**Background**

Farm contractors and cooperatives spray small, wet or terraced fields that a tractor cannot enter. They need an electric crop-spraying drone with four rotors. They buy it through farm machinery dealers, carry it on a trailer, and fill it and change its battery at the field's edge, often in gloves. We plan 3,000 a year. It is a middle-priced machine: cost matters, but less than working days lost.

**Goals**

- Carry 20 litres (20 kg) of spray.
- Weigh 26 kg ready to fly, without liquid.
- Run on 48 V and draw 5.6 kW for lift in a loaded hover, because the number of batteries on the trailer follows from it.
- Hover fully loaded for at least 5 minutes on 80% of a charge.
- Lift at least 1.5 times the loaded weight.
- Deliver at least 6 L/min in total. The flow must vary four to one without changing the drop size.
- Hold its track and its height over the crop, and sense obstacles ahead.

**Constraints**

- Ready for transport, without removing parts, it fits a space 1.6 m by 1.6 m and 550 mm high.
- One person changes tank and battery from above, without tools and without undoing a hose or cable.
- It survives a level landing at twice its loaded weight.
- It works in sun, dust and spray, is hosed down daily, and meets both water-based and solvent-based pesticides.

Our firm assembles farm machinery and electronics. It has machining, sheet metal, welding and tube work in house. Its regular suppliers cover castings, forgings, plastics, rubber, composites, springs, circuit boards, motors and surface treatment.

The designer's answer:

**What the rotors must lift**

The target mass gives 46 kg loaded, or 113 N per rotor. I estimate 29.4 kg for an aluminium airframe, so I size for 49.4 kg: 49.4 × 9.81 / 4 = 121 N in hover. The structure is sized for 200 N at each rotor. The hard landing puts 2 × 121 = 242 N on each of four legs.

**Where to hang 20 litres**

| Choice | Taken | Set aside |
|---|---|---|
| Frame | Two decks ahead of the centre; tank and battery drop between the rear arms | Central frame with the load on top: an upright 302 mm battery on a 311 mm deck reaches 613 mm. Load underneath: it cannot come out from above |
| Transport | Fixed arms, folding blades: 1.38 m square | Arm hinges: not needed for 1.6 m, and each would have to carry bending without slack |
| Drops | Spinning discs | Pressure nozzles: four times the flow needs 16 times the pressure, which changes the drops |
| Arm material | Aluminium tube | Carbon tube: saves about 0.6 kg of the four arms' 1.4 kg, at a higher price |

The price of this frame is long rear arms: 784 mm from motor axis to clamp, against 524 mm in front. The liquid's centre lies 29 mm ahead of the rotors' centre. If the empty machine balances at that centre, a full tank moves the balance by 20 × 29 / 49.4 = 12 mm.

**Rotors and drives**

The motors stand 1,188 mm apart. The propellers are 1,036 mm across, which leaves 152 mm between tips. I expect 209 N at 3,000 rpm for 9.2 N m, to be confirmed on a thrust stand. That is 5% over the 200 N used for the structure.

| Axis | Needed | Available |
|---|---|---|
| Lift rotor, hover | 121 N: 5.3 N m at 2,280 rpm | 6 N m rated |
| Lift rotor, peak | 9.2 N m | 10 N m |
| Spray disc, 1.5 L/min at 16,000 rpm | 0.025 kg/s × 1,675 rad/s × (0.03 m)² = 0.038 N m, plus air drag | 0.046 N m rated |
| Pump, 560 rpm | to be measured | 0.45 N m rated |

The outrunner drives the propeller directly. Thrust passes from the 12 mm shaft through a circlip into a 6201 bearing, and a 6001 above steadies the shaft. Each blade turns on an 8 mm bush and folds about 120° either way. A wave washer supplies the friction that holds it folded.

**Arms and landing frame**

The arms are 40 × 1.5 mm tube with a section modulus of 1,683 mm³. A rear arm sees 200 N × 784 mm = 157 N m at its clamp, or 93 MPa, against a yield of about 276 MPa. The key screw's hole lies 70 mm inside the 90 mm clamp, where about 20/90 of the bending is left. Three times that stress at its edge is 62 MPa, still below yield.

Two side beams run back from the rear saddles and carry the tank's ledges, the battery guides and the rear legs. In the hard landing, 242 N × 320 mm = 77 N m turns each beam's joint. Six M6 screws hold about 200 N m by friction.

The skids are 22 × 1.5 mm tube. Outer sleeves meet the ground and keep the runners 3 mm clear of it.

**From tank to drop**

Each rotor has its own disc and its own roller pump, so flow is set by pump speed and drop size by disc speed. A pump moves about 3.4 mL a turn, or 1.9 L/min at 560 rpm. The liquid touches only the pump's tube, and the pinched tube shuts the line. At 1.9 L/min and top disc speed the disc needs 0.048 N m, just over its rating, so at that disc speed the flight computer holds each pump to 500 rpm: 1.7 L/min and 0.043 N m, which leaves 0.003 N m for air drag.

The tank slides down two guides onto a dry-break coupling. A hose inside the tank draws from the floor of the sump.

**Pieces and how they are made**

| Pieces | Material | Process and what it asks |
|---|---|---|
| Decks | aluminium 6061-T6, 3 mm | laser cut; edges broken on the mill |
| Saddles and caps | 6061-T6 | sawn from one extrusion; constant section |
| Arms | 6061-T6 | sawn tube; tapered end to pass the pod's O-ring |
| Side and rear beams | aluminium 5052-H32, 5 and 3 mm | laser and brake; inner radii 6.5 and 4 mm |
| Skids | 6061-T6 | legs bent soft, then aged; runners sawn |
| Pods, motor bases and bells, leg brackets, computer case | aluminium A380 | die cast with draft; bearing and arm seats cut afterwards |
| Motor shafts | stainless 303 | turned in one chucking |
| Blades | PPS-GF40 | injection moulded, parted along both edges |
| Atomizer bodies, pump heads, guides, bearing caps | PA6-GF30 | injection moulded; even walls |
| Spray discs, roller carriers | acetal | injection moulded |
| Tank | HDPE | rotationally moulded; 12 mm edge radii |
| Tank caps | PP | injection moulded, thread chased |
| Nose, cover, fairings | ASA | injection moulded for sun and weather |
| Battery case | PC-ABS V0 | injection moulded |
| Seals | FKM on the tank, EPDM and foam elsewhere | mostly die cut |

Stators, magnet rings, small motors, bearings, cells, connectors, radars, antennas, valves, hose and screws are bought.

**Leads, assembly and service**

The battery plugs down into a floating socket, so its guides carry it and not its contacts. Two 16 mm² leads lie side by side in the right duct, which cancels most of their field at the compass. They feed a potted hub between the decks. Two power leads, a data lead and the 8 mm spray hose run inside each arm.

Assembly starts on the lower deck: saddles, hubs, front leg brackets, pumps, then the finished arms. Caps, side beams and upper deck close the frame. Skids, rear beam, computer and nose follow, then tank and battery, and the propellers last. For service, an arm slides out once its leads and hose are free, its key screw is out and its clamp is slack; at the rear, the side beam's M6 screws must be loosened too. Each pump is held by two screws from below.

**Check against the brief**

| Target | Verdict |
|---|---|
| 20 L, 20 kg | met: 20.3 L below the filler |
| 26 kg empty | missed: about 29.4 kg, the price of aluminium and glass-filled blades instead of carbon. 3.4 kg must come off, and carbon arms give only 0.6 kg: will the buyer pay for a lighter frame and blades too, or accept the mass? |
| 48 V | met: 13 cells × 3.7 V = 48.1 V nominal |
| 5.6 kW in hover | missed: 4 × 5.3 N m × 239 rad/s / 0.82 efficiency = 6.2 kW, because of the mass; at 26 kg empty it falls to 6.2 × (46 / 49.4)^1.5 = 5.6 kW, with nothing to spare, so it must then be measured in hover |
| 5 min hover | met by calculation: 48 V × 18 Ah × 0.8 / 6.2 kW = 6.7 min; to be flown |
| Lift 1.5 times weight | 800 / 485 = 1.65 by calculation, for seconds only; to be tested, as it draws about 275 A; at 3,000 rpm it is 4 × 9.2 N m × 314 rad/s / 0.82 / 48 V = 294 A, and more as the battery sags. A battery plug rated for 160 A alone would fall short, so this one also takes 300 A for 10 s. Each speed controller is limited to 70 A: 4 × 70 = 280 A, and about 290 A with pumps, discs and electronics, under the 300 A of the battery's protection. 1.5 times the weight, 182 N a rotor, takes 294 × (182 / 209)^1.5 = 239 A at 48 V, so 280 A still lifts it at 239 × 48 / 280 = 41 V |
| 6 L/min | 7.6 L/min by the pumps' displacement, 6.8 L/min at top disc speed; to be tested, as all four draw through one 7 mm coupling |
| Four-to-one flow at one drop size | to be tested |
| Track, height, obstacles | satellite antennas and two radars fitted; to be tested |
| Transport space | met: 1.38 × 1.38 m, 541 mm high |
| Tank and battery change | both lift out upward with no tool, hose or cable; but missed for the tank's catch, which hangs below the left beam: it must move to the tank's rear edge, beside the battery. A tongue stiff enough to hold the tank, a pocket for it in the tank's wall and room for a gloved hand have to be worked out, and reaching it there in gloves is then to be tested |
| Landing at twice the weight | to be tested |
| Sun, dust, washing and chemicals | to be tested; the suction hose is FKM, at a higher price, because EPDM is doubtful with solvents; the pumps' TPE tubes may swell and must be soaked in those solvents first |
| 3,000 a year, middle price | processes suit the volume; not costed |

One more risk remains. I estimate that the blades are free of flutter only up to 3,800 rpm, 1.27 times top speed, and a whirl test must confirm it. On a full charge, 13 cells × 4.2 V = 54.6 V, the unloaded motors could reach 80 rpm/V × 54.6 V = 4,368 rpm, so the speed controllers cap them at 3,000 rpm.

The model below has neither the moved tank catch nor a lighter frame and blades. It can't go to production before the catch is settled; the mass waits for the buyer's answer.

design.py (build123d, millimetres) builds the pieces and their assembly, and ends with product, the parts list, where each made piece names the folder of its shop programs. Its other words: bodies: what moves as one, the first standing still; joins: how the copies of a body hold; joints: a tree, each at 0 in the pose drawn; stops: copies that meet at the end of a range; cables: drawn only; order: each copy with the way it comes from, and how far; show: about six seconds of the product at work; limbs: a latch, tab or flap that bends as part of its piece; yearly: how many are made in a year; spec: the ratings, loads, sizes and flows of such a product; drives: what moves each axis; tools: tool points with their payload; balances: it walks, flies, swims or balances. Part 1 of 4:

FILE: design.py
"""Crop-spraying quadcopter of the 20 litre class. +x is forward, +y is left, the skids stand on z = 0."""

import functools
from collections import defaultdict, namedtuple
from math import asin, cos, degrees, radians, sin, sqrt, tan

from build123d import *


X, Y, Z = Vector(1, 0, 0), Vector(0, 1, 0), Vector(0, 0, 1)
CUT = Mode.SUBTRACT
PITCH = {2.5: 0.45, 3: 0.5, 4: 0.7, 5: 0.8, 6: 1, 10: 1.5}
Bore = namedtuple("Bore", "at along d depth tap blind", defaults=(False, False))


def both(points):
    """The points and their mirror images across the centre line, in order round the outline."""
    return [*points, *[(p[0], -p[1], *p[2:]) for p in reversed(points)]]


def corners(x, y, cx=0, cy=0):
    return [(cx + x, cy + y), (cx - x, cy + y), (cx - x, cy - y), (cx + x, cy - y)]


def polar(r, angle, start=(0, 0)):
    return (start[0] + r * cos(radians(angle)), start[1] + r * sin(radians(angle)))


def ring(d, count, first=0):
    return [polar(d / 2, first + 360 * k / count) for k in range(count)]


# Layout
MOTOR_XY, ARM_Z = 594, 283
FRONT_HEADING, REAR_HEADING = 54, 145
FRONT_REACH, REAR_REACH = 524, 784  # motor axis to the saddle's mouth
ARM_D, ARM_WALL, ARM_END = 40, 1.5, -28
LEAD_IN, LEAD_IN_ANGLE, LEAD_IN_NOSE, LEAD_IN_BLEND = 2, 15, 0.2, 2  # the arm's end passes the pod's O-ring, ISO 3601-2
LANES = {"plus": (-6, 9, 5), "minus": (-6, 2, 5), "bus": (-6, -5, 3), "hose": (7, 7, 8)}  # across the arm's bore: y, z and diameter
BUNG_D, BUNG_X, COAX_D, COAX_LANE, COAX_HOLE = ARM_D - 2 * ARM_WALL + 1, (-62, -52), 1.8, 12.5, 5
ANTENNA_X, ARM_CLIP_X = -548, -720
Corner = namedtuple("Corner", "name sx sy heading reach hand blades")  # hand 1: anticlockwise from above
ROTORS = [Corner("front right", 1, -1, -FRONT_HEADING, FRONT_REACH, 1, 21), Corner("front left", 1, 1, FRONT_HEADING, FRONT_REACH, -1, -53),
          Corner("rear left", -1, 1, REAR_HEADING, REAR_REACH, 1, -108), Corner("rear right", -1, -1, -REAR_HEADING, REAR_REACH, -1, -38)]

# Pod, about the motor axis, z = 0 on the arm's axis, +x outward
POD_PLAN = both([(58, 46), (34, 59), (-34, 59), (-60, 31)])
POD_SEAM, POD_LIP, POD_SHOULDER, POD_TOP, POD_FLOOR = -24, -17, 21, 26, -44
POD_WALL, POD_CEILING, POD_DRAFT, POD_MOUTH, POD_BORE = 2, 22.5, 1.5, -88, 40.15
POD_RIM, POD_EARS = 1.5, both([(48, 56), (-51, 48)])
POD_SLEEVE_D, POD_SLEEVE_DRAFT, SLEEVE_RIBS, COVER_RIBS = 47.4, 1.2, (15, 45, 135, 165), (-12, -4, 4, 12)
PINCH_X, PINCH_Z, PINCH_HALF, PINCH_SLIT, PINCH_CUTTER, CROSS_SLIT = -78, -24.5, 13, 3, 6, (-68, -66.5)
KEY_SEAT = Pos(PINCH_X, 0, 25) * Rot(0, -POD_SLEEVE_DRAFT, 0)  # of the screw that sets the pod upright on its arm
ORING_X, ORING_GROOVE, ORING_CORD = (-63, -61), 42.4, 1.5
POD_GASKET_T, COVER_FACE, COVER_RIM = 1.5, POD_SEAM - 1, POD_SEAM - 4  # pads on the cover stop the foam at a third of squeeze
BUMPER_Z, BUMPER_LENGTH, BUMPER_SCREW_Y, BUMPER_BASE, BUMPER_TIP, BUMPER_STEP = 2.5, 32, 26, corners(18, 46), corners(13, 40), 1
BUMPER_SEAT = Pos(POD_PLAN[0][0] - (BUMPER_Z - POD_SEAM) * tan(radians(POD_DRAFT)), 0, BUMPER_Z) * Rot(0, 90 - POD_DRAFT, 0)
ESC_X, ESC_Z, ESC_PLAN, ESC_HOLES = 18, -26, both([(33, 42), (14, 53), (-33, 53), (-33, 4), (-25, 4)]), corners(24, 33)
BOARD_T, PEDESTALS, THERMAL_PAD, THERMAL_GAP = 1.6, [(8, 0), (31, 0)], (11, 44, 1.5), 1.1  # the pads are squeezed by a quarter
PHASE_WAYS, PHASE_HOLE, PHASE_BOSS, DISC_LEAD_X, BREATHER = [polar(36, a) for a in (60, 90, 120)], 7, 32, -11, (12, 31)
DRAIN_R, DRAIN_D, DRAIN_TURNS, GUTTER = 43.5, 5, range(45, 360, 90), 1.5

# Lift motor
MOTOR_D, BELL_SKIRT, BELL_TOP, PROP_SEAT = 102, 40, 91, 99
MOTOR_SCREWS, PILOT_D, PILOT_Z, BASE_RIM, GATE_PAD = ring(56, 4, 45), 38, 25, 38.5, 51.2
PILOT_RELIEF = 0.3  # under the pilot, so that the motor seats on its foot alone
GATE_FLAT = 0.6  # on the bearing cap's rim: the gate's vestige stays clear of the bore
SHAFT_D, SHAFT_SEAT, SHAFT_PRESS, SHAFT_END, SPIGOT_D, SPIGOT_TOP, CLIP_GROOVE = 12, 11.99, 12.04, 28, 16, 105, (11.5, 1.1)  # the seat is g6, so the bell lifts out by hand
LOW_BEARING, TOP_BEARING = (32, 32, 42), (28, 68, 76)  # outside, from, to: 6201 and 6001
PRELOAD_GAP = 0.6  # a wave spring on the sleeve spreads the inner rings, which slide on the shaft
SLEEVE_Z = (LOW_BEARING[2], TOP_BEARING[1] - PRELOAD_GAP)
LOW_SEAT, TOP_SEAT = ((d - 0.01, low, top) for d, low, top in (LOW_BEARING, TOP_BEARING))  # M7
TUBE_TOP, TUBE_LIP_D, TUBE_RELIEF_D, SPACER_D = 78.5, 24, 28.4, 15
STATOR_D, STATOR_BORE, STATOR_Z, STATOR_H, SLOTS = 88, 36, 52, 22, 24
MAGNET_D, MAGNET_Z, MAGNET_TOP, POLES = 97, 50, 76, 28

# Propeller
CLAMP_T, CLAMP_GAP, CLAMP_HUB_D, PIVOT_R, PROP_SCREWS = 3, 12, 38, 38, ring(28, 4, 45)
WASHER_T, WAVE_GAP, BUSH_D, BUSH_BORE = 0.8, 0.7, 8, 5.1
BLADE_Z, ROOT_T, ROOT_D, NECK = PROP_SEAT + CLAMP_T + (CLAMP_GAP - WAVE_GAP) / 2, CLAMP_GAP - 2 * WASHER_T - WAVE_GAP, 34, 14
# from the pivot: station, leading edge, trailing edge, height, pitch in degrees, thickness
BLADE_ROWS = [(8, NECK, -NECK, 0, 0, 5.5), (16, NECK, -NECK, 0, 0, 5.5), (24, NECK, -NECK, 0, 0, 5.5), (34, 15, -16, 0, 4, 5.5), (50, 19, -26, 0, 13, 5.5), (70, 25, -41, 0, 19, 5.8),
              (96, 29, -51, 0, 21, 5.8), (130, 30, -52, 1, 19, 5.8), (180, 28, -48, 4, 16, 5.7), (240, 25, -42, 8, 13, 5.5), (300, 21, -35, 12, 11, 5), (360, 17, -28, 16, 9, 4),
              (418, 13, -23, 20, 8, 3), (450, 10, -21, 22, 7, 2.4), (465, 7, -20, 22, 7, 2), (474, 2, -20, 19, 7, 2), (480, -8, -20, 14, 7, 1.8)]
BLADE_LAND = 0.9
FOLD = round(180 - degrees(asin((CLAMP_HUB_D / 2 + NECK) / PIVOT_R)), 1)

# Atomizer
LIMITER_D, LIMITER_H = 6, 1.6  # rings that stop a 2 mm gasket at a fifth of squeeze
PAD_T, FLANGE_T, NOZZLE_D, NOZZLE_END, NOZZLE_FLOOR = 2, 4, 39, -104, 2.5
NOZZLE_TOP, NOZZLE_PLAN, NOZZLE_SCREWS = POD_FLOOR - LIMITER_H, both([(36, 17), (14, 25), (-14, 25), (-36, 17)]), corners(31, 12.5)
VALVE_X, VALVE_D, VALVE_TOP, VALVE_SEAT, VALVE_END = -28, 13, -61, -84, -93
VALVE_THREAD, HOSE_D, PUSH_FIT = 10, LANES["hose"][2], 14  # a push-fit collet grips each end of the delivery hose
FEED_D, FEED_WALL, FEED_BEND, FEED_Z, FEED_DIP, FEED_SPOUT = 5, 0.5, 10, -100, 35, 17  # the spout aims at the disc's face, inside the vanes
DISC_D, DISC_Z, DISC_SHAFT_END, DISC_GROOVES, DISC_MOTOR_H, DISC_MOTOR_SCREWS = 60, -115, -112, 45, 38, ring(19, 2, 90)

# Centre frame
SADDLE_L, SADDLE_W, SADDLE_H, SADDLE_GAP = 90, 64, 25, 0.3
SADDLE_SCREWS, SADDLE_SIDE_X, SADDLE_SIDE_Z, SADDLE_KEY_X = corners(33, 26), (-25, -12.5, 0, 12.5, 25), -17, 25
SADDLE_FLUTES = [[(-6, -SADDLE_H, 0), (-6, -22.5, 1), (-14, -18.5, 10), (-19.5, -13, 1.5), (-19.5, -SADDLE_H, 0)],
                 [(6, -SADDLE_H, 0), (6, -22.5, 1), (12, -19.5, 10), (16.5, -16, 1.5), (16.5, -SADDLE_H, 0)]]
DECK_T = 3
EDGE_BREAK = 0.3  # on the cut edges of decks and beams
DECK_LOW, DECK_TOP = ARM_Z - SADDLE_H - DECK_T, ARM_Z + SADDLE_H + DECK_T
DECK_PLAN = [(432, 72), (345, 100), (316, 108), (318, 153), (257, 195), (168, 152), (65, 177), (25, 122), (23, 100)]
DECK_POSTS, COVER_POSTS, COVER_POST_H = both([(168, 142)]), both([(280, 78), (331, 78)]), 75
GRILLE_X, GRILLE_Y, GRILLE_T, GRILLE_TAB = 198, 140, 2, 20
NOSE_BEAM_X, NOSE_BEAM_L, NOSE_BEAM_W, NOSE_BEAM_SCREWS = 432, 170, 25, both([(417, 58)])
WEB_Y, BEAM_T, BEAM_BEND, BEAM_LOW, BEAM_END, SHELF_Z = 98, 3, 4, 217, -272, 276
SIDE_T, SIDE_BEND, NOSE_BEAM_T = 5, 6.5, 4.5
SHELF_PLAN = [(-98, 134), (-212, 168), (-236, 168), (BEAM_END, 140)]
LEDGE_X, LEDGE_Y, LEDGE_TOP, TANK_RESTS = (-72, -10), 128, DECK_TOP + 4, both([(176, 86), (82, 36)])
BEAM_STEP = [(-18, BEAM_LOW), (6, ARM_Z - SADDLE_H + 1)]
DUCT_X, DUCT_Z, DUCT_SCREWS, MAIN_D = (-190, -20), 226, [(-160, 243), (-105, 243), (-50, 243)], 8
DUCT_SECTION = [(0, -9), (20, -9), (20, 9.5), (2, 9.5), (2, 23), (0, 23), (0, 7.5), (18, 7.5), (18, -7), (0, -7)]
REAR_BEAM_FRONT, REAR_BEAM_LIP = -206, 28

# Skids, in their own leaning plane: x forward, h up the plane
SKID_Y, SKID_LEAN, SKID_D, SKID_WALL, SKID_BEND, SLEEVE_D, SLEEVE_BORE = 226, 20, 22, 1.5, 45, 28, 22.4
REAR_JOINT, FRONT_JOINT, LONG_SLEEVE, SHORT_SLEEVE, RIVET_X, RIVET_GRIP, FOOT_X = -243, 100, 74, 36, 9, 7, 146
SPLICE_D, SPLICE_BORE, SPLICE_L = 18.8, 15, 80  # bonded into both tubes at each joint
HEEL_X, HEEL_ANGLE, REAR_LEG, FOOT_BORE = -394, 59, 286, 21.4
TOE_X, TOE_ANGLE, SHIN, KNEE_ANGLE, THIGH = 285, 58, 132, 125, 150
SOCKET_DEPTH, SOCKET_BORE, SOCKET_BOLT, BRACKET_WALL, BRACKET_FLANGE, BRACKET_APEX = 58, 22.2, 8, 2.5, 7, 20
KNEE = polar(SHIN, TOE_ANGLE, (TOE_X, 0))
FRONT_LEG_PATH = [(FRONT_JOINT, 0), (TOE_X, 0), KNEE, polar(THIGH, KNEE_ANGLE, KNEE)]
REAR_LEG_PATH = [(REAR_JOINT, 0), (HEEL_X, 0), polar(REAR_LEG, HEEL_ANGLE, (HEEL_X, 0))]
Bracket = namedtuple("Bracket", "top angle z neck base flange screws")  # those of the right side
FRONT_BRACKET = Bracket(FRONT_LEG_PATH[-1], KNEE_ANGLE, DECK_LOW, 16, [(178, -149), (256, -191), (315, -153), (313, -138), (272, -77), (250, -81), (179, -134)],
                        [(160, -147), (256, -194), (318, -154), (314, -94), (278, -71), (246, -71), (214, -80), (160, -134)], [(168, -142), (220, -89), (305, -100)])
REAR_BRACKET = Bracket(REAR_LEG_PATH[-1], HEEL_ANGLE, SHELF_Z, 18, [(-256, -146), (-236, -157), (-215, -156), (-120, -130), (-120, -106), (-240, -106), (-257, -122)],
                       [(-270, -140), (-236, -167), (-212, -167), (-101, -134), (-101, -105.5), (-270, -105.5)], [(-263, -115), (-224, -161), (-109, -122)])
BRACKET_RELIEF = [(-110, SHELF_Z), (-100, SHELF_Z - 4), (-90, SHELF_Z + 2), (-115, SHELF_Z + 2)]  # clears the side beam's bend

# Nose. A facet is three points on the left side; the right side mirrors it
SHELL_WALL, SHELL_REAR, SHELL_Y, SHELL_DRAFT = 2.5, 340, 124, 2
RIM_LINE = [(196, 401), (229, 371), (425, 347), (483, 313)]
SHELL_FACETS = [[(SHELL_REAR, SHELL_Y, 0), (SHELL_REAR, SHELL_Y, 300), (*polar(100, -SHELL_DRAFT, (SHELL_REAR, SHELL_Y)), 0)],
                [(385, 123, 287), (462, 93, 288), (420, 99, 346)], [(385, 123, 287), (462, 93, 288), (392, 111, 220)], [(462, 93, 288), (469, 66, 312), (482, 65, 244)],
                [(469, 0, 312), (469, 60, 312), (482, 0, 244)], [(482, 0, 241), (482, 60, 241), (392, 0, 219)], [(392, 0, 219), (392, 60, 219), (SHELL_REAR, 0, 217)],
                [(392, 111, 220), (452, 92, 252), (481, 64, 242)], [(229, 0, 370.5), (229, 60, 370.5), (425, 0, 346.5)], [(425, 0, 346.5), (425, 60, 346.5), (483, 0, 312.5)]]
COVER_FACETS = [[(229, 137, 376), (196, 117, 402), (420, 104, 353)], [(229, 138, 371), (229, 137, 376), (425, 104, 347)], [(245, 0, 438), (245, 50, 438), (300, 0, 433)],
                [(300, 0, 435), (300, 55, 432), (480, 0, 326)], [(425, 103, 347), (481, 76, 315), (472, 72, 328)], [(482, 0, 314), (482, 60, 314), (481.8, 0, 324)]]
COVER_REAR = both([(246, 56), (194, 112), (150, 112)])
CHEEK_PANEL = [(340, 291), (458, 287), (455, 264), (437, 240), (392, 224), (340, 222)]
RADAR_Z, RADAR_SIZE, RADAR_SCREW_Y, SHELL_SCREW_Y = 277, (110, 56), 36, 75
FAIRING_AT, FAIRING_TURN, FAIRING_DEPTH, FAIRING_SCREWS, FAIRING_SCREW_Z = (229, -133), 17, 12, (-122, 75), -6
FAIRING_FOOT = 2.1
FAIRING_PLAN = [(-140, 0), (-68, 0), (-34, 28), (3, 0), (110, 0), (110, 45.5), (-1, 58), (-25, 80), (-78, 67), (-140, 12)]
STRUT_PLAN = [(-135, 3), (-110, 3), (-58, 41), (-9, 57), (-27, 75), (-76, 63), (-135, 11)]
STRUT_HOLLOW, STRUT_FILLET = [(-133, 3), *STRUT_PLAN[1:-1], (-133, 13)], 0.8
STRUT_RIB = [(-100, 3), (-88, 3), (-51, 31), (-8, 48), (-8, 54), (-55, 36)]
TRIM_PLAN = [(-2, 346), (-28, 298), (-19, 262), (26, 222), (48, 222), (11, 266), (9, 298), (23, 343)]
TRIM_DEPTH, TRIM_WALL, TRIM_SCREWS = 10, 2, [(7, 328), (8, 253)]
TERRAIN_AT, TERRAIN_SIZE, TERRAIN_SCREWS = (176, -46), (56, 62, 38), [(158, -70), (194, -70)]
Board = namedtuple("Board", "x size holes")
POWER_HUB, SPRAY_HUB, COMPUTER = Board(180, (108, 108), corners(49, 49)), Board(368, (64, 84), corners(27, 37)), Board(289, (62, 96), corners(26, 43))
HATCH_HALF, HATCH_T, HATCH_SCREWS = 66, 1.5, corners(44, 62)
TRAY_WALL, TRAY_PLAY, TRAY_FLOOR, TRAY_SEAT, TRAY_TOP = 1.5, 1, 4, 8.5, 17.5  # each hub is potted in a tray that stands clear of the deck
CASE_PLAN, CASE_FLANGE, CASE_H, CASE_SCREWS, CASE_VENT, GASKET_T = corners(43, 54, 6), corners(46, 67, 6), 25, corners(32, 60, 6), (38, 0), 2
MOUNT_H, BALLAST_T, SEAL_X, SEAL_NOTCH, SEAL_SQUEEZE = 10, 2, (46, 52), [(44, 0), (40, 20.5)], 1.1

# Tank
TANK_WALL, TANK_EDGE, SUMP_Z, EAR_Z, CREASE_Z, EAR_TOP, TANK_TOP = 2.8, 12, 68, 369, 434, 467, 480
TANK_PLAN = both([(243, 54), (190, 109), (-3, 239), (-106, 239), (-133, 80)])
TANK_SHOULDERS = [48, 42, 38, 44, 18, 18, 18, 44, 38, 42]  # how far the top stands back from each side, front first
NOTCH = (-84, 100)
EAR_STEP = [[(-100, 82, EAR_TOP), (-34, 82, EAR_TOP), (-34, 66, TANK_TOP)], [(-34, 82, EAR_TOP), (12, 200, EAR_TOP), (-18, 82, TANK_TOP)], [(-100, 82, EAR_TOP), (-34, 82, EAR_TOP), (12, 200, EAR_TOP)]]
EAR_UNDERCUT = [(-84, 90), (-84, 150), (-21, 250), (-150, 250), (-150, 90)]
SUMP_PLAN = both([(-2, 18), (18, 34), (18, 92), (-84, 92)])
Neck = namedtuple("Neck", "at d top cap_d cap_h")
FILLER, VENT = Neck((-66, -151), 80, 486, 106, 22), Neck((-38, -30), 55, 532, 72, 28)
STRAINER_SEAT, VENT_STEM, VENT_PORTS = (1.5, 2), 4, ring(11, 4, 45)
NECK_BEAD, NECK_PILOT, SEAL_GROOVE, GROOVE_STEP = (1, 0.8), 2, 1.1, 0.3  # a narrow bead seals at a hand's torque; the groove keeps the seal in its cap
NECKS = (("Filler", FILLER), ("Vent", VENT))
NECK_L, NECK_PITCH, NECK_DEPTH, NECK_LIP, CAP_THREAD, CAP_RUN_OUT, CAP_WALL, SEAL_T = 19, 3, 1.6, (2, 5), 17.5, 4.5, 2.5, 3
HANDLE_PLAN = [(-2, TANK_TOP), (1, 534, 14), (121, 542, 24), (186, TANK_TOP)]
HANDLE_ARCH = [(18, TANK_TOP), (22, 512, 6), (112, 516, 6), (150, TANK_TOP)]
CRADLE_PLAY, CRADLE_Z, CRADLE_SCREWS = 1, (212, 304), [(-28, 262), (28, 262), (0, 288)]
CATCH_Z, CATCH_END, CATCH_HALF, CATCH_HOOK, CATCH_OPEN, CATCH_POCKET = 166, 146, 12, 3.5, 6, (40, 32, 6)  # on the left side
SUMP_X, SUMP_HALF, SUMP_Y = (SUMP_PLAN[2][0] + SUMP_PLAN[3][0]) / 2, (SUMP_PLAN[2][0] - SUMP_PLAN[3][0]) / 2, SUMP_PLAN[2][1]
HANDLE_W, HANDLE_EDGE = 28, 7
DOCK, DOCK_TOP, DOCK_D, OUTLET_D, OUTLET_NOSE, OUTLET_END, SUCTION_D, SUCTION_BORE, BARB = (40, 0), 304, 20, 14, 12, 284, 12, 9, 14

# Battery, about its own centre
BATTERY_X, TUB_LOW, TUB_TOP, HEAD_TOP, TUB_WALL, TUB_RIM = -146, 80, 322, 374, 2.2, 3
TUB_DRAFT, RECESS_X, RECESS_Y = 0.6, 34, 84
TUB_FILLET = TUB_WALL / 2  # in the case's inside corners
TUB_PLAN = both([(56, 90, 9), (RECESS_X, 90, 0), (RECESS_X, RECESS_Y, 0), (-RECESS_X, RECESS_Y, 0), (-RECESS_X, 90, 0), (-56, 90, 9)])
TUB_FOOT_H, TUB_FOOT_SCREWS, KEYPAD_X = 4, corners(45, 82), -70
GATE_LAND_W, GATE_LAND_H = 12, 2  # on the front of the head and of the foot
HEAD_PLAN = both([(56, 91), (-56, 91), (-90, 42)])
PLUG_X, PLUG_SIZE, SOCKET_H, SOCKET_SCREWS, CELLS, GRIP_SCREW_Y = -73, (20, 64), 20, corners(5, 40), (96, 156, 190), 72
PROTECTION_SIZE, SOCKET_FLANGE, SOCKET_BUSH = (84, 140, 12), 4, 6.5
HEAD_DRAFT, GRIP_X, GRIP_ROOM, TUB_LEDGE = 4, -6, 30, 3.5
GUIDE_T, GUIDE_FILLET, GUIDE_LOW, GUIDE_PLAY, GUIDE_RIB, GUIDE_SCREWS = 2.5, 1, BEAM_LOW, 0.3, 3, [(-18, 260), (18, 260), (0, 224)]

# Pumps, about the shaft, z = 0 on the bracket's face, the ports toward -x
PUMP_X, PUMP_Z, PUMP_YS = 82, 162, (-82, -28, 28, 82)
TRACK_R, HEAD_H, LID_T, PUMP_SCREWS, GEARMOTOR_SCREWS = 29, 22, 2, [(26, 26), (26, -26), (-34, 0)], ring(22, 2)
PUMP_TUBE_D, PUMP_TUBE_Z, PORT_X, PORT_Y = 9, 12, -50, 24.5
ROLLER_D, ROLLER_L, ROLLER_PINS, CARRIER_Z, CARRIER_T = 16, 12, ring(37.2, 3), 2.2, 3.6  # the rollers press 3 mm of wall to 2.4
ROLLER_BORE, ROLLER_BUSH = 7.9, (8, 4.03)  # an oiled sintered bush is pressed into each roller
PIN_FLOOR, PIN_SEAT, PUMP_SHAFT, PUMP_FLAT, LID_BOSS = 0.8, 3.92, 8, 1, 4.5
PUMP_FLANGE, PUMP_SPACER_T, PUMP_FOOT = 25, 3, [(-22, -19.5), (22, -19.5)]  # two screws from below free a pump for a change of hose
INLET_H, GROMMET_LIP = 7, 1.2
SUCTION_Z = (PUMP_Z - PORT_Y + INLET_H, DECK_LOW - 5)

# Antennas
POST_D, STUB_D, POST_H, POST_WALL, POST_STEP, STUB_STEP = 33, 24, 104, 2, 58, 36
COLLAR_GAP, COLLAR_EAR, COLLAR_HALF, COLLAR_SCREWS, BAND_D, BAND_HALF = 0.3, 3.5, 33, corners(13, 28), 59, 6.5


def mirrored(place):
    """The place of the left-hand twin."""
    plane, flip = Plane(place), lambda v: (v.X, -v.Y, v.Z)
    return Plane(flip(plane.origin), flip(plane.x_dir), flip(plane.z_dir)).location


def point(place, *p):
    return (place * Pos(*p)).position


def way(place, direction):
    return point(place, *direction) - place.position


def pod_place(c):
    return Pos(c.sx * MOTOR_XY, c.sy * MOTOR_XY, ARM_Z) * Rot(0, 0, c.heading)


def saddle_place(c):
    """Turned so that the side holes face the centre line."""
    return pod_place(c) * Pos(-c.reach - SADDLE_L / 2, 0, 0) * Rot(0, 0, 0 if c.sx * c.sy < 0 else 180)


def socket_place(b):
    """The mouth of a leg's socket, z up the leg, x along the cross bolt."""
    return SKID * Plane((*polar(-SOCKET_DEPTH, b.angle, b.top), 0), Z, (*polar(1, b.angle), 0)).location


def pump_place(y):
    return Plane((PUMP_X, y, PUMP_Z), X, Y if y > 0 else -Y).location


SKID = Pos(0, -SKID_Y, SLEEVE_D / 2) * Rot(90 - SKID_LEAN, 0, 0)
LEFT_SKID = Pos(0, SKID_Y, SLEEVE_D / 2) * Rot(90 + SKID_LEAN, 0, 0)
FAIRING = Pos(*FAIRING_AT, DECK_TOP) * Rot(0, 0, FAIRING_TURN) * Rot(90 - 0.6, 0, 0)
TRIM = Pos(SHELL_REAR, -SHELL_Y, 0) * Rot(0, 0, SHELL_DRAFT) * Rot(90, 0, 0)
TAB_TURN = 180 - REAR_HEADING
TAB_MIDDLE = point(saddle_place(ROTORS[3]), 0, SADDLE_W / 2, 0)
TAB_FIRST = (TAB_MIDDLE.Y + WEB_Y + SIDE_T) / sin(radians(TAB_TURN))  # from the beam's kink to its first screw
KINK_X = TAB_MIDDLE.X - TAB_FIRST * cos(radians(TAB_TURN))
TAB_SCREWS, TAB_HOLE, TAB_LENGTH = [(TAB_FIRST + x, ARM_Z + side * SADDLE_SIDE_Z) for x in SADDLE_SIDE_X if x >= 0 for side in (1, -1)], 6.4, TAB_FIRST + SADDLE_SIDE_X[-1] + 9
DECK_SCREWS = [tuple(point(saddle_place(c), *p, 0))[:2] for c in ROTORS for p in SADDLE_SCREWS]
ARM_KEYS = [tuple(point(pod_place(c), -c.reach - SADDLE_L / 2 - SADDLE_KEY_X, 0, 0))[:2] for c in ROTORS]  # with this screw out and its clamp slack, an arm slides out alone
PUMP_FOOT_SCREWS = [(PUMP_X + x, y + z * (1 if y > 0 else -1)) for y in PUMP_YS for x, z in PUMP_FOOT]
HOSE_WAYS = [tuple(point(pump_place(y), PORT_X, 0, PUMP_TUBE_Z))[:2] for y in PUMP_YS]
MAIN_WAYS, PUMP_LEAD_WAYS, SENSOR_WAY, WEB_SLOT = [(134, -8), (142.5, 8)], both([(115, 38)]), (246, -40), (-214, DUCT_Z + 3, 45, 14)
LEAD_WAYS, LEAD_HOLE, HOSE_HOLE = [*MAIN_WAYS, *PUMP_LEAD_WAYS, SENSOR_WAY, DOCK], 14, 11

# Drilled holes
POD_HOLES = [*[Bore((*p, POD_SEAM), Z, 3, 10, True) for p in POD_EARS], *[Bore(point(BUMPER_SEAT, 0, s * BUMPER_SCREW_Y, 0), way(BUMPER_SEAT, -Z), 3, 10, True) for s in (1, -1)],
             Bore(KEY_SEAT.position, way(KEY_SEAT, -Z), 4, 8, True), Bore((PINCH_X, -PINCH_HALF, PINCH_Z), Y, 5.5, PINCH_HALF + 1), Bore((PINCH_X, PINCH_HALF, PINCH_Z), -Y, 5, PINCH_HALF + 1, True)]
POD_COVER_HOLES = [*[Bore((*p, POD_FLOOR), Z, 3, 7.4, True, True) for p in NOZZLE_SCREWS], *[Bore((ESC_X + x, y, ESC_Z), -Z, 3, 5.3, True, True) for x, y in ESC_HOLES]]
VALVE_HOLES = [Bore((VALVE_X, 0, VALVE_END), Z, VALVE_THREAD, 13, True)]
BASE_HOLES = [Bore((*p, POD_TOP), Z, 4, 9, True, True) for p in MOTOR_SCREWS]
BELL_HOLES = [Bore((*p, PROP_SEAT), -Z, 4, 11, True) for p in PROP_SCREWS]
CLAMP_HUB_HOLES = [Bore((*p, CLAMP_GAP), -Z, 4.3, CLAMP_GAP + 3) for p in PROP_SCREWS]
SADDLE_SIDE_HOLES = [Bore((x, SADDLE_W / 2, SADDLE_SIDE_Z), -Y, 6, 10.5, True, True) for x in SADDLE_SIDE_X]
SADDLE_HOLES = [*[Bore((*p, -SADDLE_H), Z, 5, SADDLE_H + 3, True) for p in SADDLE_SCREWS], *SADDLE_SIDE_HOLES]
SADDLE_CAP_HOLES = [*[Bore((*p, -SADDLE_H), Z, 5.5, SADDLE_H + 3) for p in SADDLE_SCREWS], *SADDLE_SIDE_HOLES, *[Bore((s * SADDLE_KEY_X, 0, -SADDLE_H), Z, 4, 8, True) for s in (1, -1)]]
NOSE_BEAM_HOLES = [*[Bore((x - NOSE_BEAM_X, y, s * SADDLE_H), Z * -s, 4, 8, True) for x, y in NOSE_BEAM_SCREWS for s in (1, -1)],
                   *[Bore((0, s * SHELL_SCREW_Y, 0), -X, 4, 8, True) for s in (1, -1)], *[Bore((0, s * RADAR_SCREW_Y, 0), -X, 4.5, 8) for s in (1, -1)], Bore((0, 0, 0), -X, 12, 10)]
DUCT_HOLES = [Bore((x - sum(DUCT_X) / 2, 2, z - DUCT_Z), -Y, 4.5, 5) for x, z in DUCT_SCREWS]
SHELL_HOLES = [Bore(point(side, x, y * flip, 0), way(side, -Z), 3.2, 5) for side, flip in ((TRIM, 1), (mirrored(TRIM), -1)) for x, y in TRIM_SCREWS]
FAIRING_HOLES = [Bore((x, 0, FAIRING_SCREW_Z), Y, 3.4, 5) for x in FAIRING_SCREWS]
TANK_HOLES = [Bore((*DOCK, LEDGE_TOP), Z, OUTLET_D, 10)]


def arm_holes(reach):
    """A key screw enters near each end. The aerial leads leave on the neutral axis, where lift puts no stress."""
    r = ARM_D / 2
    keys = [Bore((x, 0, r), -Z, 4.2, 5) for x in (point(KEY_SEAT, 0, 0, -6).X, -reach - SADDLE_L / 2 - SADDLE_KEY_X)]
    return keys + [Bore((ANTENNA_X, r, 0), -Y, COAX_HOLE, ARM_D + 4)] * (reach == REAR_REACH)


def cross_hole(p, d=SKID_D, hole=4.1):
    return Bore((*p, d / 2), -Z, hole, d + 3)


def leg_holes(path, angle):
    step = RIVET_X if path[1][0] > path[0][0] else -RIVET_X
    return [cross_hole((path[0][0] + step, 0)), cross_hole(polar(SOCKET_BOLT - SOCKET_DEPTH, angle, path[-1]), hole=4.3)]


RUNNER_HOLES = [cross_hole((REAR_JOINT + RIVET_X, 0)), cross_hole((FRONT_JOINT - RIVET_X, 0))]
SLEEVE_HOLES, SPLICE_HOLES = ([cross_hole((x, 0), d) for x in (RIVET_X, -RIVET_X)] for d in (SLEEVE_D, SPLICE_D))


def bracket_holes(b):
    back = socket_place(b).inverse()
    return [Bore((SLEEVE_D / 2 + 1, 0, SOCKET_BOLT), -X, 4.3, SLEEVE_D + 4), *[Bore(point(back, *p, b.z), way(back, -Z), 5, BRACKET_FLANGE + 2.5, True) for p in b.screws]]


# Features that the pieces share

def outline(points, plane=Plane.XY, radius=0):
    """A sketch through the points; a third number in a point is that corner's radius."""
    with BuildSketch(plane) as sketch:
        Polygon(*[p[:2] for p in points], align=None)
        for p in points:
            if r := p[2] if len(p) > 2 else radius:
                fillet(sketch.vertices().sort_by_distance((p[0], p[1], 0))[0], r)
    return sketch.sketch


def inset(points, by, radius=0):
    """The outline moved inward, its corner radii kept concentric."""
    count, out = len(points), []
    turn = 1 if sum(points[k - 1][0] * points[k][1] - points[k][0] * points[k - 1][1] for k in range(count)) > 0 else -1
    for k, p in enumerate(points):
        here = Vector(*p[:2])
        a, b = (here - Vector(*points[k - 1][:2])).normalized(), (Vector(*points[(k + 1) % count][:2]) - here).normalized()
        q = here + Z.cross(a + b) * (turn * by / (1 + a.dot(b)))
        r = p[2] if len(p) > 2 else radius
        out.append((q.X, q.Y, r and max(r - by * (1 if a.cross(b).Z * turn > 0 else -1), 0.5)))
    return out


def slab(points, start, end, draft=0, radius=0, mode=Mode.ADD, plane=Plane.XY):
    """An extrusion that narrows from start to end by the draft."""
    first = outline(points, plane.offset(start), radius)
    if not draft:
        return extrude(first, end - start, dir=plane.z_dir, mode=mode)
    return loft([first, outline(inset(points, abs(end - start) * tan(radians(draft)), radius), plane.offset(end))], ruled=True, mode=mode)


def rounded_slab(points, start, end, draft, radius, blend, mode=Mode.ADD):
    """The outside or the hollow of a moulding: a slab with a radius on its sharp corners, and a blend round its far end."""
    plan = [(*p[:2], p[2] if len(p) > 2 else 0) for p in points]
    levels = ((plan, start), (inset(plan, abs(end - start) * tan(radians(draft))), end))
    with BuildPart() as piece:
        loft([outline([(x, y, r or radius) for x, y, r in rim], Plane.XY.offset(z)) for rim, z in levels], ruled=True)
        fillet(edges_at(piece, end), blend)
    return add(piece.part, mode=mode)


def edges_at(piece, *levels):
    """The edges that lie flat at these heights."""
    return [e for e in piece.edges() for z in levels if all(abs((e @ s).Z - z) < 0.001 for s in (0, 0.5, 1))]


def inside_corners(piece):
    """The edges at which two faces meet in a notch."""
    normals = defaultdict(list)
    for face in piece.faces():
        for edge in face.edges():
            normals[edge].append(face.normal_at(edge @ 0.5))
    return [e for e, n in normals.items() if n[0].get_angle(n[-1]) > 40 and piece.part.is_inside(e @ 0.5 + (n[0] - n[-1]) * 0.05)]


def pegs(spots, d, start, end, draft=0, mode=Mode.ADD, plane=Plane.XY):
    """Round bosses or holes, d across at start."""
    radii = [d / 2, d / 2 - abs(end - start) * tan(radians(draft))][::1 if end > start else -1]
    with Locations(*[plane.location * Pos(p[0], p[1], (start + end) / 2) for p in spots]):
        return Cone(*radii, abs(end - start), mode=mode) if draft else Cylinder(d / 2, abs(end - start), mode=mode)


def turned(profile, mode=Mode.ADD):
    return revolve(outline(profile, Plane.XZ), Axis.Z, mode=mode)


def drill(holes):
    for h in holes:
        plane = Plane(h.at, z_dir=h.along)
        pegs(CENTRE, h.d, -0.5, h.depth, mode=CUT, plane=plane)
        if h.blind:
            core, floor = h.d - PITCH[h.d], h.depth + 2 * PITCH[h.d]
            pegs(CENTRE, core, 0, floor, mode=CUT, plane=plane)
            pegs(CENTRE, core, floor, floor + 0.29 * core, 59, CUT, plane)


def d_section(d, flat, z):
    """A shaft's section with one flat."""
    with BuildSketch(Plane.XY.offset(z)) as sketch:
        Circle(d / 2)
        with Locations((d - flat, 0)):
            Rectangle(d, d, mode=CUT)
    return sketch.sketch


def faceted(facets, inside, wall=0):
    """A block round the point inside, trimmed by planes through three points each, less a wall."""
    with BuildPart() as block:
        with Locations(inside):
            Box(700, 700, 700)
        for a, b, c in ([Vector(p) for p in facet] for facet in facets):
            normal = (b - a).cross(c - a).normalized()
            normal *= 1 if normal.dot(a - Vector(inside)) > 0 else -1
            split(bisect_by=Plane(a - normal * wall, z_dir=normal), keep=Keep.BOTTOM)
    return block.part


def both_facets(facets):
    square = lambda f: f[0][::2] == f[1][::2]
    return [*facets, *[[(x, -y, z) for x, y, z in f] for f in facets if not square(f)]]


def left_hand(piece):
    with BuildPart() as twin:
        add(piece)
        mirror(about=Plane.XZ, mode=Mode.REPLACE)
    return twin.part


CENTRE = [(0, 0)]


# Pod and lift motor

def socket_core():
    """The arm socket as cast, with the slit of its clamp."""
    with BuildPart() as core:
        pegs(CENTRE, POD_BORE - 0.6, POD_MOUTH, ARM_END + 1, 1.1, plane=Plane.YZ)
        slab(corners(PINCH_SLIT / 2, 9, 0, PINCH_Z), POD_MOUTH, CROSS_SLIT[0] + 1, 1.1, plane=Plane.YZ)
    return core.part


def pinch_core(side):
    """Half the pinch bolt's hole, as cast."""
    with BuildPart() as core:
        pegs([(PINCH_X, PINCH_Z)], 4.1, side * (PINCH_HALF + 3), side, 1.1, plane=Plane.XZ)
    return core.part


def make_pod_housing(cast=False):
    with BuildPart() as housing:
        shoulder = inset(POD_PLAN, (POD_SHOULDER - POD_SEAM) * tan(radians(POD_DRAFT)), 10)
        slab(POD_PLAN, POD_SEAM, POD_SHOULDER, POD_DRAFT, 10)
        slab(shoulder, POD_SHOULDER, POD_TOP, 42)
        slab(inset(POD_PLAN, -POD_RIM, 10), POD_SEAM, POD_LIP - 2, 1.1)
        pegs(POD_EARS, 11, POD_SEAM, POD_LIP, 3)
        pegs(CENTRE, POD_SLEEVE_D, -54, POD_MOUTH, POD_SLEEVE_DRAFT, plane=Plane.YZ)  # sleeve for the arm
        pegs([polar(POD_SLEEVE_D / 2 - 1, a) for a in SLEEVE_RIBS], 4.6, -54.5, POD_MOUTH + 2, 2, plane=Plane.YZ)
        slab(both([(24, 6), (-8, 4.5)]), 0, -4, plane=Plane(KEY_SEAT))
        slab(both([(-59, PINCH_HALF + 1), (POD_MOUTH, PINCH_HALF + 0.4)]), POD_SEAM, -16)
        slab(corners(5.6, PINCH_HALF + 0.45, PINCH_X), POD_SEAM, PINCH_Z - 5.5, 2)  # lug for the pinch bolt
        with BuildPart(mode=CUT):
            slab(inset(POD_PLAN, POD_WALL, 10), POD_SEAM, POD_SHOULDER - 1, POD_DRAFT)
            slab(inset(POD_PLAN, POD_WALL + (POD_SHOULDER - 1 - POD_SEAM) * tan(radians(POD_DRAFT)), 10), POD_SHOULDER - 1, POD_CEILING, 42)
            slab(corners(2.7, 62, ARM_END - 2.5), POD_TOP, POD_SEAM + 0.5, 1.4, mode=CUT)  # bulkhead that carries the arm's end
            pegs(both([(54.5, BUMPER_SCREW_Y)]), 9, POD_TOP, -4, 2, CUT)
        pegs(CENTRE, PILOT_D + 0.1, POD_TOP, PILOT_Z - PILOT_RELIEF, mode=CUT)
        pegs(MOTOR_SCREWS, 4.8, POD_TOP, POD_CEILING - 0.1, 3, CUT)
        pegs(PHASE_WAYS, PHASE_HOLE, POD_TOP, POD_CEILING - 0.1, 3, CUT)
        for turn in DRAIN_TURNS:  # gutters under the motor's drains
            slab(corners(16, 3.5, DRAIN_R + 12), POD_TOP, POD_TOP - GUTTER, 10, 3, CUT, Plane.XY.rotated((0, 0, turn)))
        for core in (socket_core(), pinch_core(1), pinch_core(-1)):
            add(core, mode=CUT)
        if not cast:
            pegs(CENTRE, POD_BORE, POD_MOUTH, ARM_END + 1, mode=CUT, plane=Plane.YZ)
            pegs(CENTRE, POD_BORE + 1, POD_MOUTH, POD_MOUTH + 1, 45, CUT, Plane.YZ)
            pegs(CENTRE, ORING_GROOVE, *ORING_X, mode=CUT, plane=Plane.YZ)
            slab(corners(30, 20, 0, -20), *CROSS_SLIT, mode=CUT, plane=Plane.YZ)  # frees the clamp's two jaws
            with BuildSketch(Plane.YZ.offset(POD_MOUTH)):  # flats for the pinch bolt
                with Locations([(s * (PINCH_HALF + PINCH_CUTTER / 2), PINCH_Z - 3) for s in (1, -1)]):
                    SlotCenterToCenter(15, PINCH_CUTTER, rotation=90)
            extrude(amount=CROSS_SLIT[0] + 1 - POD_MOUTH, mode=CUT)
            drill(POD_HOLES)
    return housing.part


def make_pod_cover(cast=False):
    """Closes the pod from below and is the speed controller's heat sink."""
    floor_plan, sink, floor = both([(44, 26), (24, 38), (-22, 38), (-39, 20)]), ESC_Z - THERMAL_GAP, POD_FLOOR + POD_WALL + 0.1
    with BuildPart() as cover:
        for x in COVER_RIBS:
            slab(corners(1.4, 58, x), COVER_RIM, POD_FLOOR + 1, 2)
        loft([outline(inset(POD_PLAN, -1, 10), Plane.XY.offset(COVER_RIM)), outline(inset(floor_plan, -4, 10), Plane.XY.offset(POD_FLOOR))], ruled=True, mode=Mode.INTERSECT)
        loft([outline(POD_PLAN, Plane.XY.offset(COVER_RIM), 10), outline(floor_plan, Plane.XY.offset(POD_FLOOR), 10)], ruled=True)
        slab(inset(POD_PLAN, -POD_RIM, 10), COVER_FACE, COVER_RIM, 1.1)
        pegs(POD_EARS, 11, COVER_FACE, COVER_RIM, 3)
        pegs(POD_EARS, LIMITER_D, COVER_FACE, POD_SEAM, 3)
        pegs([(ESC_X + x, y) for x, y in ESC_HOLES if x > 0], 9, COVER_RIM, POD_FLOOR + 5, 3)
        with BuildPart(mode=CUT):
            loft([outline(inset(POD_PLAN, 3, 10), Plane.XY.offset(COVER_FACE)), outline(inset(POD_PLAN, 3.6, 10), Plane.XY.offset(COVER_RIM)),
                  outline(inset(floor_plan, 0.8, 10), Plane.XY.offset(POD_FLOOR + POD_WALL))], ruled=True)
            for x, _ in PEDESTALS:  # one under each row of transistors
                slab(corners(6.6, 24, x), POD_FLOOR, sink, 3, 3, CUT)
            pegs([(ESC_X + x, y) for x, y in ESC_HOLES], 8.6, POD_FLOOR, ESC_Z, 3, CUT)
            pegs(NOZZLE_SCREWS, 8, POD_FLOOR, POD_FLOOR + 11, 3, CUT)
        for (x, _), half in zip(PEDESTALS, (21, 7.5)):
            slab(corners(3.8, half, x), POD_FLOOR, sink - 3, 3, 2.5, CUT)
        for spot in both([(PEDESTALS[1][0], 19)]):
            slab(corners(3.8, 3, *spot), POD_FLOOR, sink - 3, 3, 2.5, CUT)
        pegs([p for p in NOZZLE_SCREWS if p[0] > 0], 2.4, POD_FLOOR, POD_FLOOR + 9.5, 1.1, CUT)
        for spot, d in (((VALVE_X, 0), HOSE_D + 2), ((DISC_LEAD_X, 0), 11), (BREATHER, 4)):
            pegs([spot], d, POD_FLOOR, floor, 3, CUT)
        pegs(POD_EARS, 3.7, COVER_RIM, POD_SEAM, 3, CUT)
        if not cast:
            drill(POD_COVER_HOLES)
    return cover.part


def make_pod_gasket():
    with BuildPart() as gasket:  # closed-cell foam
        slab(inset(POD_PLAN, -POD_RIM, 10), 0, POD_GASKET_T)
        pegs(POD_EARS, 11, 0, POD_GASKET_T)
        slab(inset(POD_PLAN, 3, 10), 0, POD_GASKET_T, mode=CUT)
        pegs(POD_EARS, LIMITER_D, 0, POD_GASKET_T, mode=CUT)
    return gasket.part


def make_arm_bung():
    """Shuts the arm's bore behind the pod, and grips the leads and the hose"""
    with BuildPart() as bung:
        pegs(CENTRE, BUNG_D, 0, BUNG_X[1] - BUNG_X[0], 1)
        for y, z, d in LANES.values():
            pegs([(y, z)], d - 0.2, 0, BUNG_X[1] - BUNG_X[0], 1, CUT)
    return bung.part


def make_bumper():
    base, tip, wall, screws = BUMPER_BASE, BUMPER_TIP, 2.5, both([(0, BUMPER_SCREW_Y)])
    with BuildPart() as bumper:
        loft([outline(base, radius=6), outline(tip, Plane.XY.offset(BUMPER_LENGTH), 6)], ruled=True)
        fillet(bumper.edges().group_by(Axis.Z)[-1], 2)
        slab(inset(base, -BUMPER_STEP, 6), 0, BUMPER_LENGTH / 2, 8)
        for x, y in corners(6, 1):  # ribs on the flanks
            loft([outline(corners(w, 1.4, x, y * out), Plane.XY.offset(z)) for w, out, z in ((2, base[0][1] + 1, 0), (1.4, tip[0][1] + 1.5, BUMPER_LENGTH - 3))], ruled=True)
        loft([outline(inset(base, wall, 6)), outline(inset(tip, wall - 1, 6), Plane.XY.offset(BUMPER_LENGTH - 4.5))], ruled=True, mode=CUT)
        pegs(screws, 12, BUMPER_LENGTH - 4, 0, 1)
        slab(corners(8, 33), BUMPER_LENGTH, BUMPER_LENGTH - 2.5, 15, 3, CUT)
        pegs(screws, 7.6, BUMPER_LENGTH, wall, 1, CUT)
        pegs(screws, 3.4, wall, 0, 1, CUT)
    return bumper.part


def make_motor_base(cast=False):
    (low_d, _, low_top), (top_d, top_low, top_top), rim, seat = LOW_SEAT, TOP_SEAT, MOTOR_D / 2, STATOR_BORE / 2
    dish = [(20.2, STATOR_Z), (21, POD_TOP + 3, 1.5), (rim - 3.2, POD_TOP + 3, 1.5), (rim - 2.6, BASE_RIM), (rim - 0.4, BASE_RIM), (rim, POD_TOP), (PILOT_D / 2, POD_TOP), (PILOT_D / 2 - 0.05, PILOT_Z)]
    with BuildPart() as base:
        if cast:
            turned([*dish, (low_d / 2 - 0.3, PILOT_Z), (low_d / 2 - 0.9, low_top - 0.4), (top_d / 2 - 0.1, low_top - 0.4), (top_d / 2 - 1, top_top - 0.4), (TUBE_LIP_D / 2, top_top - 0.4),
                    (TUBE_LIP_D / 2 + 0.1, TUBE_TOP), (seat + 0.3, TUBE_TOP), (seat + 0.8, STATOR_Z)])
        else:
            turned([*dish, (low_d / 2 + 0.5, PILOT_Z), (low_d / 2, PILOT_Z + 0.5), (low_d / 2, low_top), (TUBE_RELIEF_D / 2, low_top), (TUBE_RELIEF_D / 2, top_low - 1), (top_d / 2, top_low), (top_d / 2, top_top),
                    (TUBE_LIP_D / 2, top_top), (TUBE_LIP_D / 2 + 0.1, TUBE_TOP), (seat - 0.5, TUBE_TOP), (seat, TUBE_TOP - 0.5), (seat, STATOR_Z)])
        pegs(MOTOR_SCREWS, 9.6, POD_TOP + 2, POD_TOP + 13.5, 3)
        pegs(PHASE_WAYS, 11.5, POD_TOP + 2, PHASE_BOSS, 3)
        slab(corners(1, 5, GATE_PAD - 1), POD_TOP, POD_TOP + 3.5, 1.1)  # land for the gate
        for mouth in (PHASE_BOSS, POD_TOP):
            pegs(PHASE_WAYS, PHASE_HOLE, mouth, POD_TOP + 3, 3, CUT)
        pegs([polar(DRAIN_R, turn) for turn in DRAIN_TURNS], DRAIN_D, POD_TOP + 3, POD_TOP, 3, CUT)
        if not cast:
            drill(BASE_HOLES)
    return base.part


def make_motor_bell(cast=False):
    rim, seat, nose, roof = MOTOR_D / 2, MAGNET_D / 2, TOP_BEARING[2], BELL_TOP - 2.5
    crown = [(CLAMP_HUB_D / 2, PROP_SEAT), (CLAMP_HUB_D / 2 + 2, BELL_TOP, 1.5), (rim - 0.4, BELL_TOP, 3), (rim + 0.4, BELL_SKIRT)]
    inside = [(seat - 1.3, roof, 1.5), (18, roof), (17, BELL_TOP + 1), (9.6, BELL_TOP + 1, 1), (8.2, nose)]
    with BuildPart() as bell:
        if cast:
            turned([*crown, (seat - 0.2, BELL_SKIRT), (seat - 1, MAGNET_TOP), *inside, (SHAFT_D / 2 - 0.4, nose), (SHAFT_D / 2 - 1.2, PROP_SEAT)])
        else:
            turned([*crown, (seat + 0.5, BELL_SKIRT), (seat, BELL_SKIRT + 0.5), (seat, MAGNET_TOP), (seat - 1, MAGNET_TOP), *inside, (SHAFT_D / 2, nose), (SHAFT_D / 2, PROP_SEAT)])
        pegs(ring(82, 18, 10), 7, BELL_TOP, roof, 3, CUT)  # cooling air
        pegs(ring(MOTOR_D - 1, 24), 4.5, BELL_TOP, BELL_TOP - 2, 5, CUT)  # notches round the crown
        if not cast:
            drill(BELL_HOLES)
    return bell.part


def shaft_profile():
    """From the circlip's end up to the spigot that centres the propeller."""
    r, groove, clip = SHAFT_SEAT / 2, CLIP_GROOVE[0] / 2, LOW_BEARING[1]
    return [(r - 0.5, SHAFT_END), (r, SHAFT_END + 0.5), (r, clip - CLIP_GROOVE[1]), (groove, clip - CLIP_GROOVE[1]), (groove, clip), (r, clip), (r, TOP_BEARING[2]),
            (SHAFT_PRESS / 2, TOP_BEARING[2] + 1), (SHAFT_PRESS / 2, PROP_SEAT), (SPIGOT_D / 2 - 0.05, PROP_SEAT), (SPIGOT_D / 2 - 0.05, SPIGOT_TOP)]


def make_motor_shaft():
    with BuildPart() as shaft:
        turned([(0, SHAFT_END + 2.5), (1.45, SHAFT_END), *shaft_profile(), (0, SPIGOT_TOP)])
    return shaft.part


def tube(outside, bore, start, end, plane=Plane.XY, holes=()):
    with BuildPart() as piece:
        with BuildSketch(plane.offset(start)):
            Circle(outside / 2)
            Circle(bore / 2, mode=CUT)
        extrude(amount=end - start)
        drill(holes)
    return piece.part


def make_bearing_sleeve():
    return tube(SPACER_D, SHAFT_D + 0.2, *SLEEVE_Z)

def make_bearing_cap():
    r, top = LOW_BEARING[0] / 2 - 0.1, LOW_BEARING[1]
    with BuildPart() as cap:
        turned([(0, PILOT_Z), (r, PILOT_Z), (r - 0.15, top), (r - 2, top), (r - 2.2, PILOT_Z + 2, 0.6), (0, PILOT_Z + 2)])
        slab([(r - GATE_FLAT, PILOT_Z), (r, PILOT_Z), (r, top), (r - GATE_FLAT - 0.15, top)], -r, r, mode=CUT, plane=Plane.XZ)
    return cap.part


# Propeller

def blade_section(x, lead, trail, height, pitch, thick):
    """A cambered aerofoil with a narrow land at each edge."""
    chord, sides = lead - trail, []
    for side in (1, -1):
        points = []
        for s in (0, 0.04, 0.14, 0.32, 0.55, 0.8, 1):
            y, swell = lead - s * chord, 2.6 * sqrt(s) * (1 - s)
            camber = min(pitch, 10) * 0.012 * chord * s * (1 - s)
            points.append(Vector(x, y, height + y * tan(radians(pitch)) + camber + side * (BLADE_LAND + (thick - BLADE_LAND) * swell) / 2))
        sides.append(points)
    upper, lower = sides
    steps = [0, 0.07, 0.18, 0.35, 0.57, 0.81, 1]
    return Face(Wire([Edge.make_spline(upper, parameters=steps), Edge.make_line(upper[-1], lower[-1]), Edge.make_spline(lower, parameters=steps), Edge.make_line(lower[0], upper[0])]))


@functools.cache
def make_blade_ccw():
    with BuildPart() as blade:  # glass-filled PPS
        loft([blade_section(*row) for row in BLADE_ROWS])
        turned([(0, -ROOT_T / 2), (ROOT_D / 2 - 0.3, -ROOT_T / 2), (ROOT_D / 2, -1), (ROOT_D / 2, 1), (ROOT_D / 2 - 0.3, ROOT_T / 2), (0, ROOT_T / 2)])
        for side in (1, -1):
            for turn in range(0, 360, 45):  # cored between ribs
                slab([polar(r, turn + a) for r, a in ((6.5, -13), (15, -18), (15, 18), (6.5, 13))], side * ROOT_T / 2, side * 1.5, 2, 0.8, CUT)
        pegs(CENTRE, BUSH_D + 0.2, -ROOT_T, ROOT_T, mode=CUT)
    return blade.part


def make_blade_cw():
    return left_hand(make_blade_ccw())


CLAMP_PLAN = both([(PIVOT_R + 17, 15, 14), (0, 21, 60), (-PIVOT_R - 17, 15, 14)])
CLAMP_HOLES = [(CENTRE, SPIGOT_D + 0.1), (PROP_SCREWS, 4.3), (ring(2 * PIVOT_R, 2), 5.2)]


def make_clamp_plate():
    with BuildPart() as plate:
        slab(CLAMP_PLAN, 0, CLAMP_T)
        for spots, d in CLAMP_HOLES:
            pegs(spots, d, 0, CLAMP_T, mode=CUT)
    return plate.part


def make_clamp_hub():
    return tube(CLAMP_HUB_D, SPIGOT_D, 0, CLAMP_GAP, holes=CLAMP_HUB_HOLES)


def make_pivot_bush():
    return tube(BUSH_D, BUSH_BORE, 0, CLAMP_GAP)  # the bolt tightens on it, and a wave washer sets the blade's friction


# Atomizer

def make_atomizer_body(drilled=VALVE_HOLES):
    under = NOZZLE_TOP - FLANGE_T
    with BuildPart() as body:
        slab(NOZZLE_PLAN, NOZZLE_TOP, under, 2, 6)
        turned([(0, under), (NOZZLE_D / 2 + 1.2, under), (NOZZLE_D / 2 + 1, under - 12), (NOZZLE_D / 2, under - 13), (NOZZLE_D / 2 - 0.8, NOZZLE_END, 3), (0, NOZZLE_END)])
        fillet([e for e in inside_corners(body) if e in edges_at(body, under)], FLANGE_T / 4)
        pegs([(VALVE_X, 0)], 16, VALVE_SEAT, VALVE_END, 2)  # lug for the valve
        slab(both([(-16, 6), (VALVE_X, 7.5)]), VALVE_SEAT, VALVE_SEAT - 2.5, 2)
        slab(both([(-16, 1.6), (VALVE_X, 1.6)]), VALVE_SEAT, VALVE_END, 2)
        slab(corners(4, 1.6, NOZZLE_D / 2 + 2), under, under - 22, 1, 1)  # stiffening rib
        turned([(0, NOZZLE_TOP), (NOZZLE_D / 2 - 1.8, NOZZLE_TOP), (NOZZLE_D / 2 - 2.9, NOZZLE_END + NOZZLE_FLOOR, 1), (0, NOZZLE_END + NOZZLE_FLOOR)], CUT)
        pegs([(VALVE_X, 0)], HOSE_D + 1, NOZZLE_TOP, under, 1, CUT)
        pegs([(VALVE_X, 0)], 8.3, VALVE_END, VALVE_SEAT, 1, CUT)
        pegs(NOZZLE_SCREWS, 3.5, under, NOZZLE_TOP, 1, CUT)
        pegs(CENTRE, 10.2, NOZZLE_END, NOZZLE_END + NOZZLE_FLOOR, mode=CUT)
        pegs(DISC_MOTOR_SCREWS, 3.3, NOZZLE_END, NOZZLE_END + NOZZLE_FLOOR, mode=CUT)
        pegs([(14.4, 0)], 2, NOZZLE_END, NOZZLE_END + NOZZLE_FLOOR, mode=CUT)  # drain
        drill(drilled)
    return body.part


def make_atomizer_pad():
    """Seals the pod's floor, and grips the hose and the disc motor's lead."""
    with BuildPart() as pad:
        slab(inset(NOZZLE_PLAN, -1.5, 6), 0, PAD_T)
        pegs([(VALVE_X, 0)], HOSE_D - 0.5, 0, PAD_T, mode=CUT)
        pegs([(DISC_LEAD_X, 0)], 3, 0, PAD_T, mode=CUT)
        pegs(NOZZLE_SCREWS, LIMITER_D, 0, PAD_T, mode=CUT)
    return pad.part


def make_spray_disc():
    face, r = DISC_Z + 2, DISC_D / 2
    with BuildPart() as disc:
        slab([polar(r - 1.2 * (k % 2), 180 * k / DISC_GROOVES) for k in range(2 * DISC_GROOVES)], DISC_Z, face)
        with BuildSketch(Plane.XY.offset(face)):  # vanes between the grooves
            with PolarLocations(r - 7, DISC_GROOVES):
                Rectangle(9, 1)
        extrude(amount=1.4)
        pegs(CENTRE, 9.5, face, NOZZLE_END - 2.5, 2)
        extrude(d_section(5.1, 0.5, DISC_SHAFT_END), 8, mode=CUT)
        pegs(CENTRE, 2.8, DISC_Z, DISC_SHAFT_END, mode=CUT)
    return disc.part


def bent_tube(path, d, wall, radius, holes=()):
    with BuildPart() as piece:
        with BuildLine() as line:
            FilletPolyline(*path, radius=radius)
        with BuildSketch(Plane(path[0], Z, Vector(*path[1]) - Vector(*path[0]))):
            Circle(d / 2)
            Circle(d / 2 - wall, mode=CUT)
        sweep(path=line.wire())
        drill(holes)
    return piece.part


FEED_PATH = [(VALVE_X, VALVE_END + 8), (VALVE_X, FEED_Z), polar(FEED_SPOUT, -FEED_DIP, (VALVE_X, FEED_Z))]


def make_feed_pipe():
    return bent_tube(FEED_PATH, FEED_D, FEED_WALL, FEED_BEND)


# Arms and antennas

def arm_section(reach):
    """The tube's wall, with the lead-in at the pod's end."""
    r, root = ARM_D / 2, -reach - SADDLE_L
    return outline([(root, r), (root, r - ARM_WALL), (ARM_END, r - ARM_WALL), (ARM_END, r - LEAD_IN * tan(radians(LEAD_IN_ANGLE)), LEAD_IN_NOSE), (ARM_END - LEAD_IN, r, LEAD_IN_BLEND)])


def arm(reach):
    with BuildPart() as piece:
        revolve(arm_section(reach), Axis.X)
        drill(arm_holes(reach))
    return piece.part


def make_front_arm():
    return arm(FRONT_REACH)


def make_rear_arm():
    return arm(REAR_REACH)


def collar_room(d, step):
    """The radome's hollow, and the groove that takes its lead round the arm."""
    with BuildPart() as room:
        pegs(CENTRE, BAND_D - 2 * POST_WALL, -BAND_HALF, BAND_HALF, plane=Plane.YZ)
        slab(corners(BAND_HALF - POST_WALL, 40), 0, ARM_D, 1.5, mode=Mode.INTERSECT)
        fillet(room.edges().filter_by_position(Axis.Z, 1, ARM_D).filter_by(lambda e: e.length > 2 * BAND_HALF), POST_WALL / 2)
        turned([(0, 0), (d / 2 - 0.2, 0), (d / 2 - 1, step - 2), (d / 2 - 2.6, step + 1), (d / 2 - 3.3, POST_H - POST_WALL, 1), (0, POST_H - POST_WALL)])
    return room.part


def antenna_half(d, step):
    """Half a collar round the arm, with a hollow radome on it."""
    with BuildPart() as half:
        pegs(CENTRE, ARM_D + 6, -22, 22, plane=Plane.YZ)
        slab(corners(21, 40), COLLAR_GAP, ARM_D, 2, mode=Mode.INTERSECT)
        with BuildPart():
            pegs(CENTRE, BAND_D, -BAND_HALF, BAND_HALF, plane=Plane.YZ)
            slab(corners(BAND_HALF, 40), COLLAR_GAP, ARM_D, 1.5, mode=Mode.INTERSECT)
        slab(corners(18, COLLAR_HALF), COLLAR_GAP, COLLAR_EAR, 2, 5)
        turned([(0, 5), (d / 2 + 2.6, 5), (d / 2 + 1.8, step), (d / 2 - 0.6, step + 4), (d / 2 - 1.4, POST_H, 3), (0, POST_H)])
        fillet([e for e in inside_corners(half) if e.center().Z < step], POST_WALL / 2)
        add(collar_room(d, step), mode=CUT)
        pegs(CENTRE, ARM_D, -23, 23, mode=CUT, plane=Plane.YZ)
        pegs(COLLAR_SCREWS, 3.4, COLLAR_EAR, 0, 1, CUT)
    return half.part


def make_antenna_post():
    return antenna_half(POST_D, POST_STEP)


def make_antenna_stub():
    return antenna_half(STUB_D, STUB_STEP)
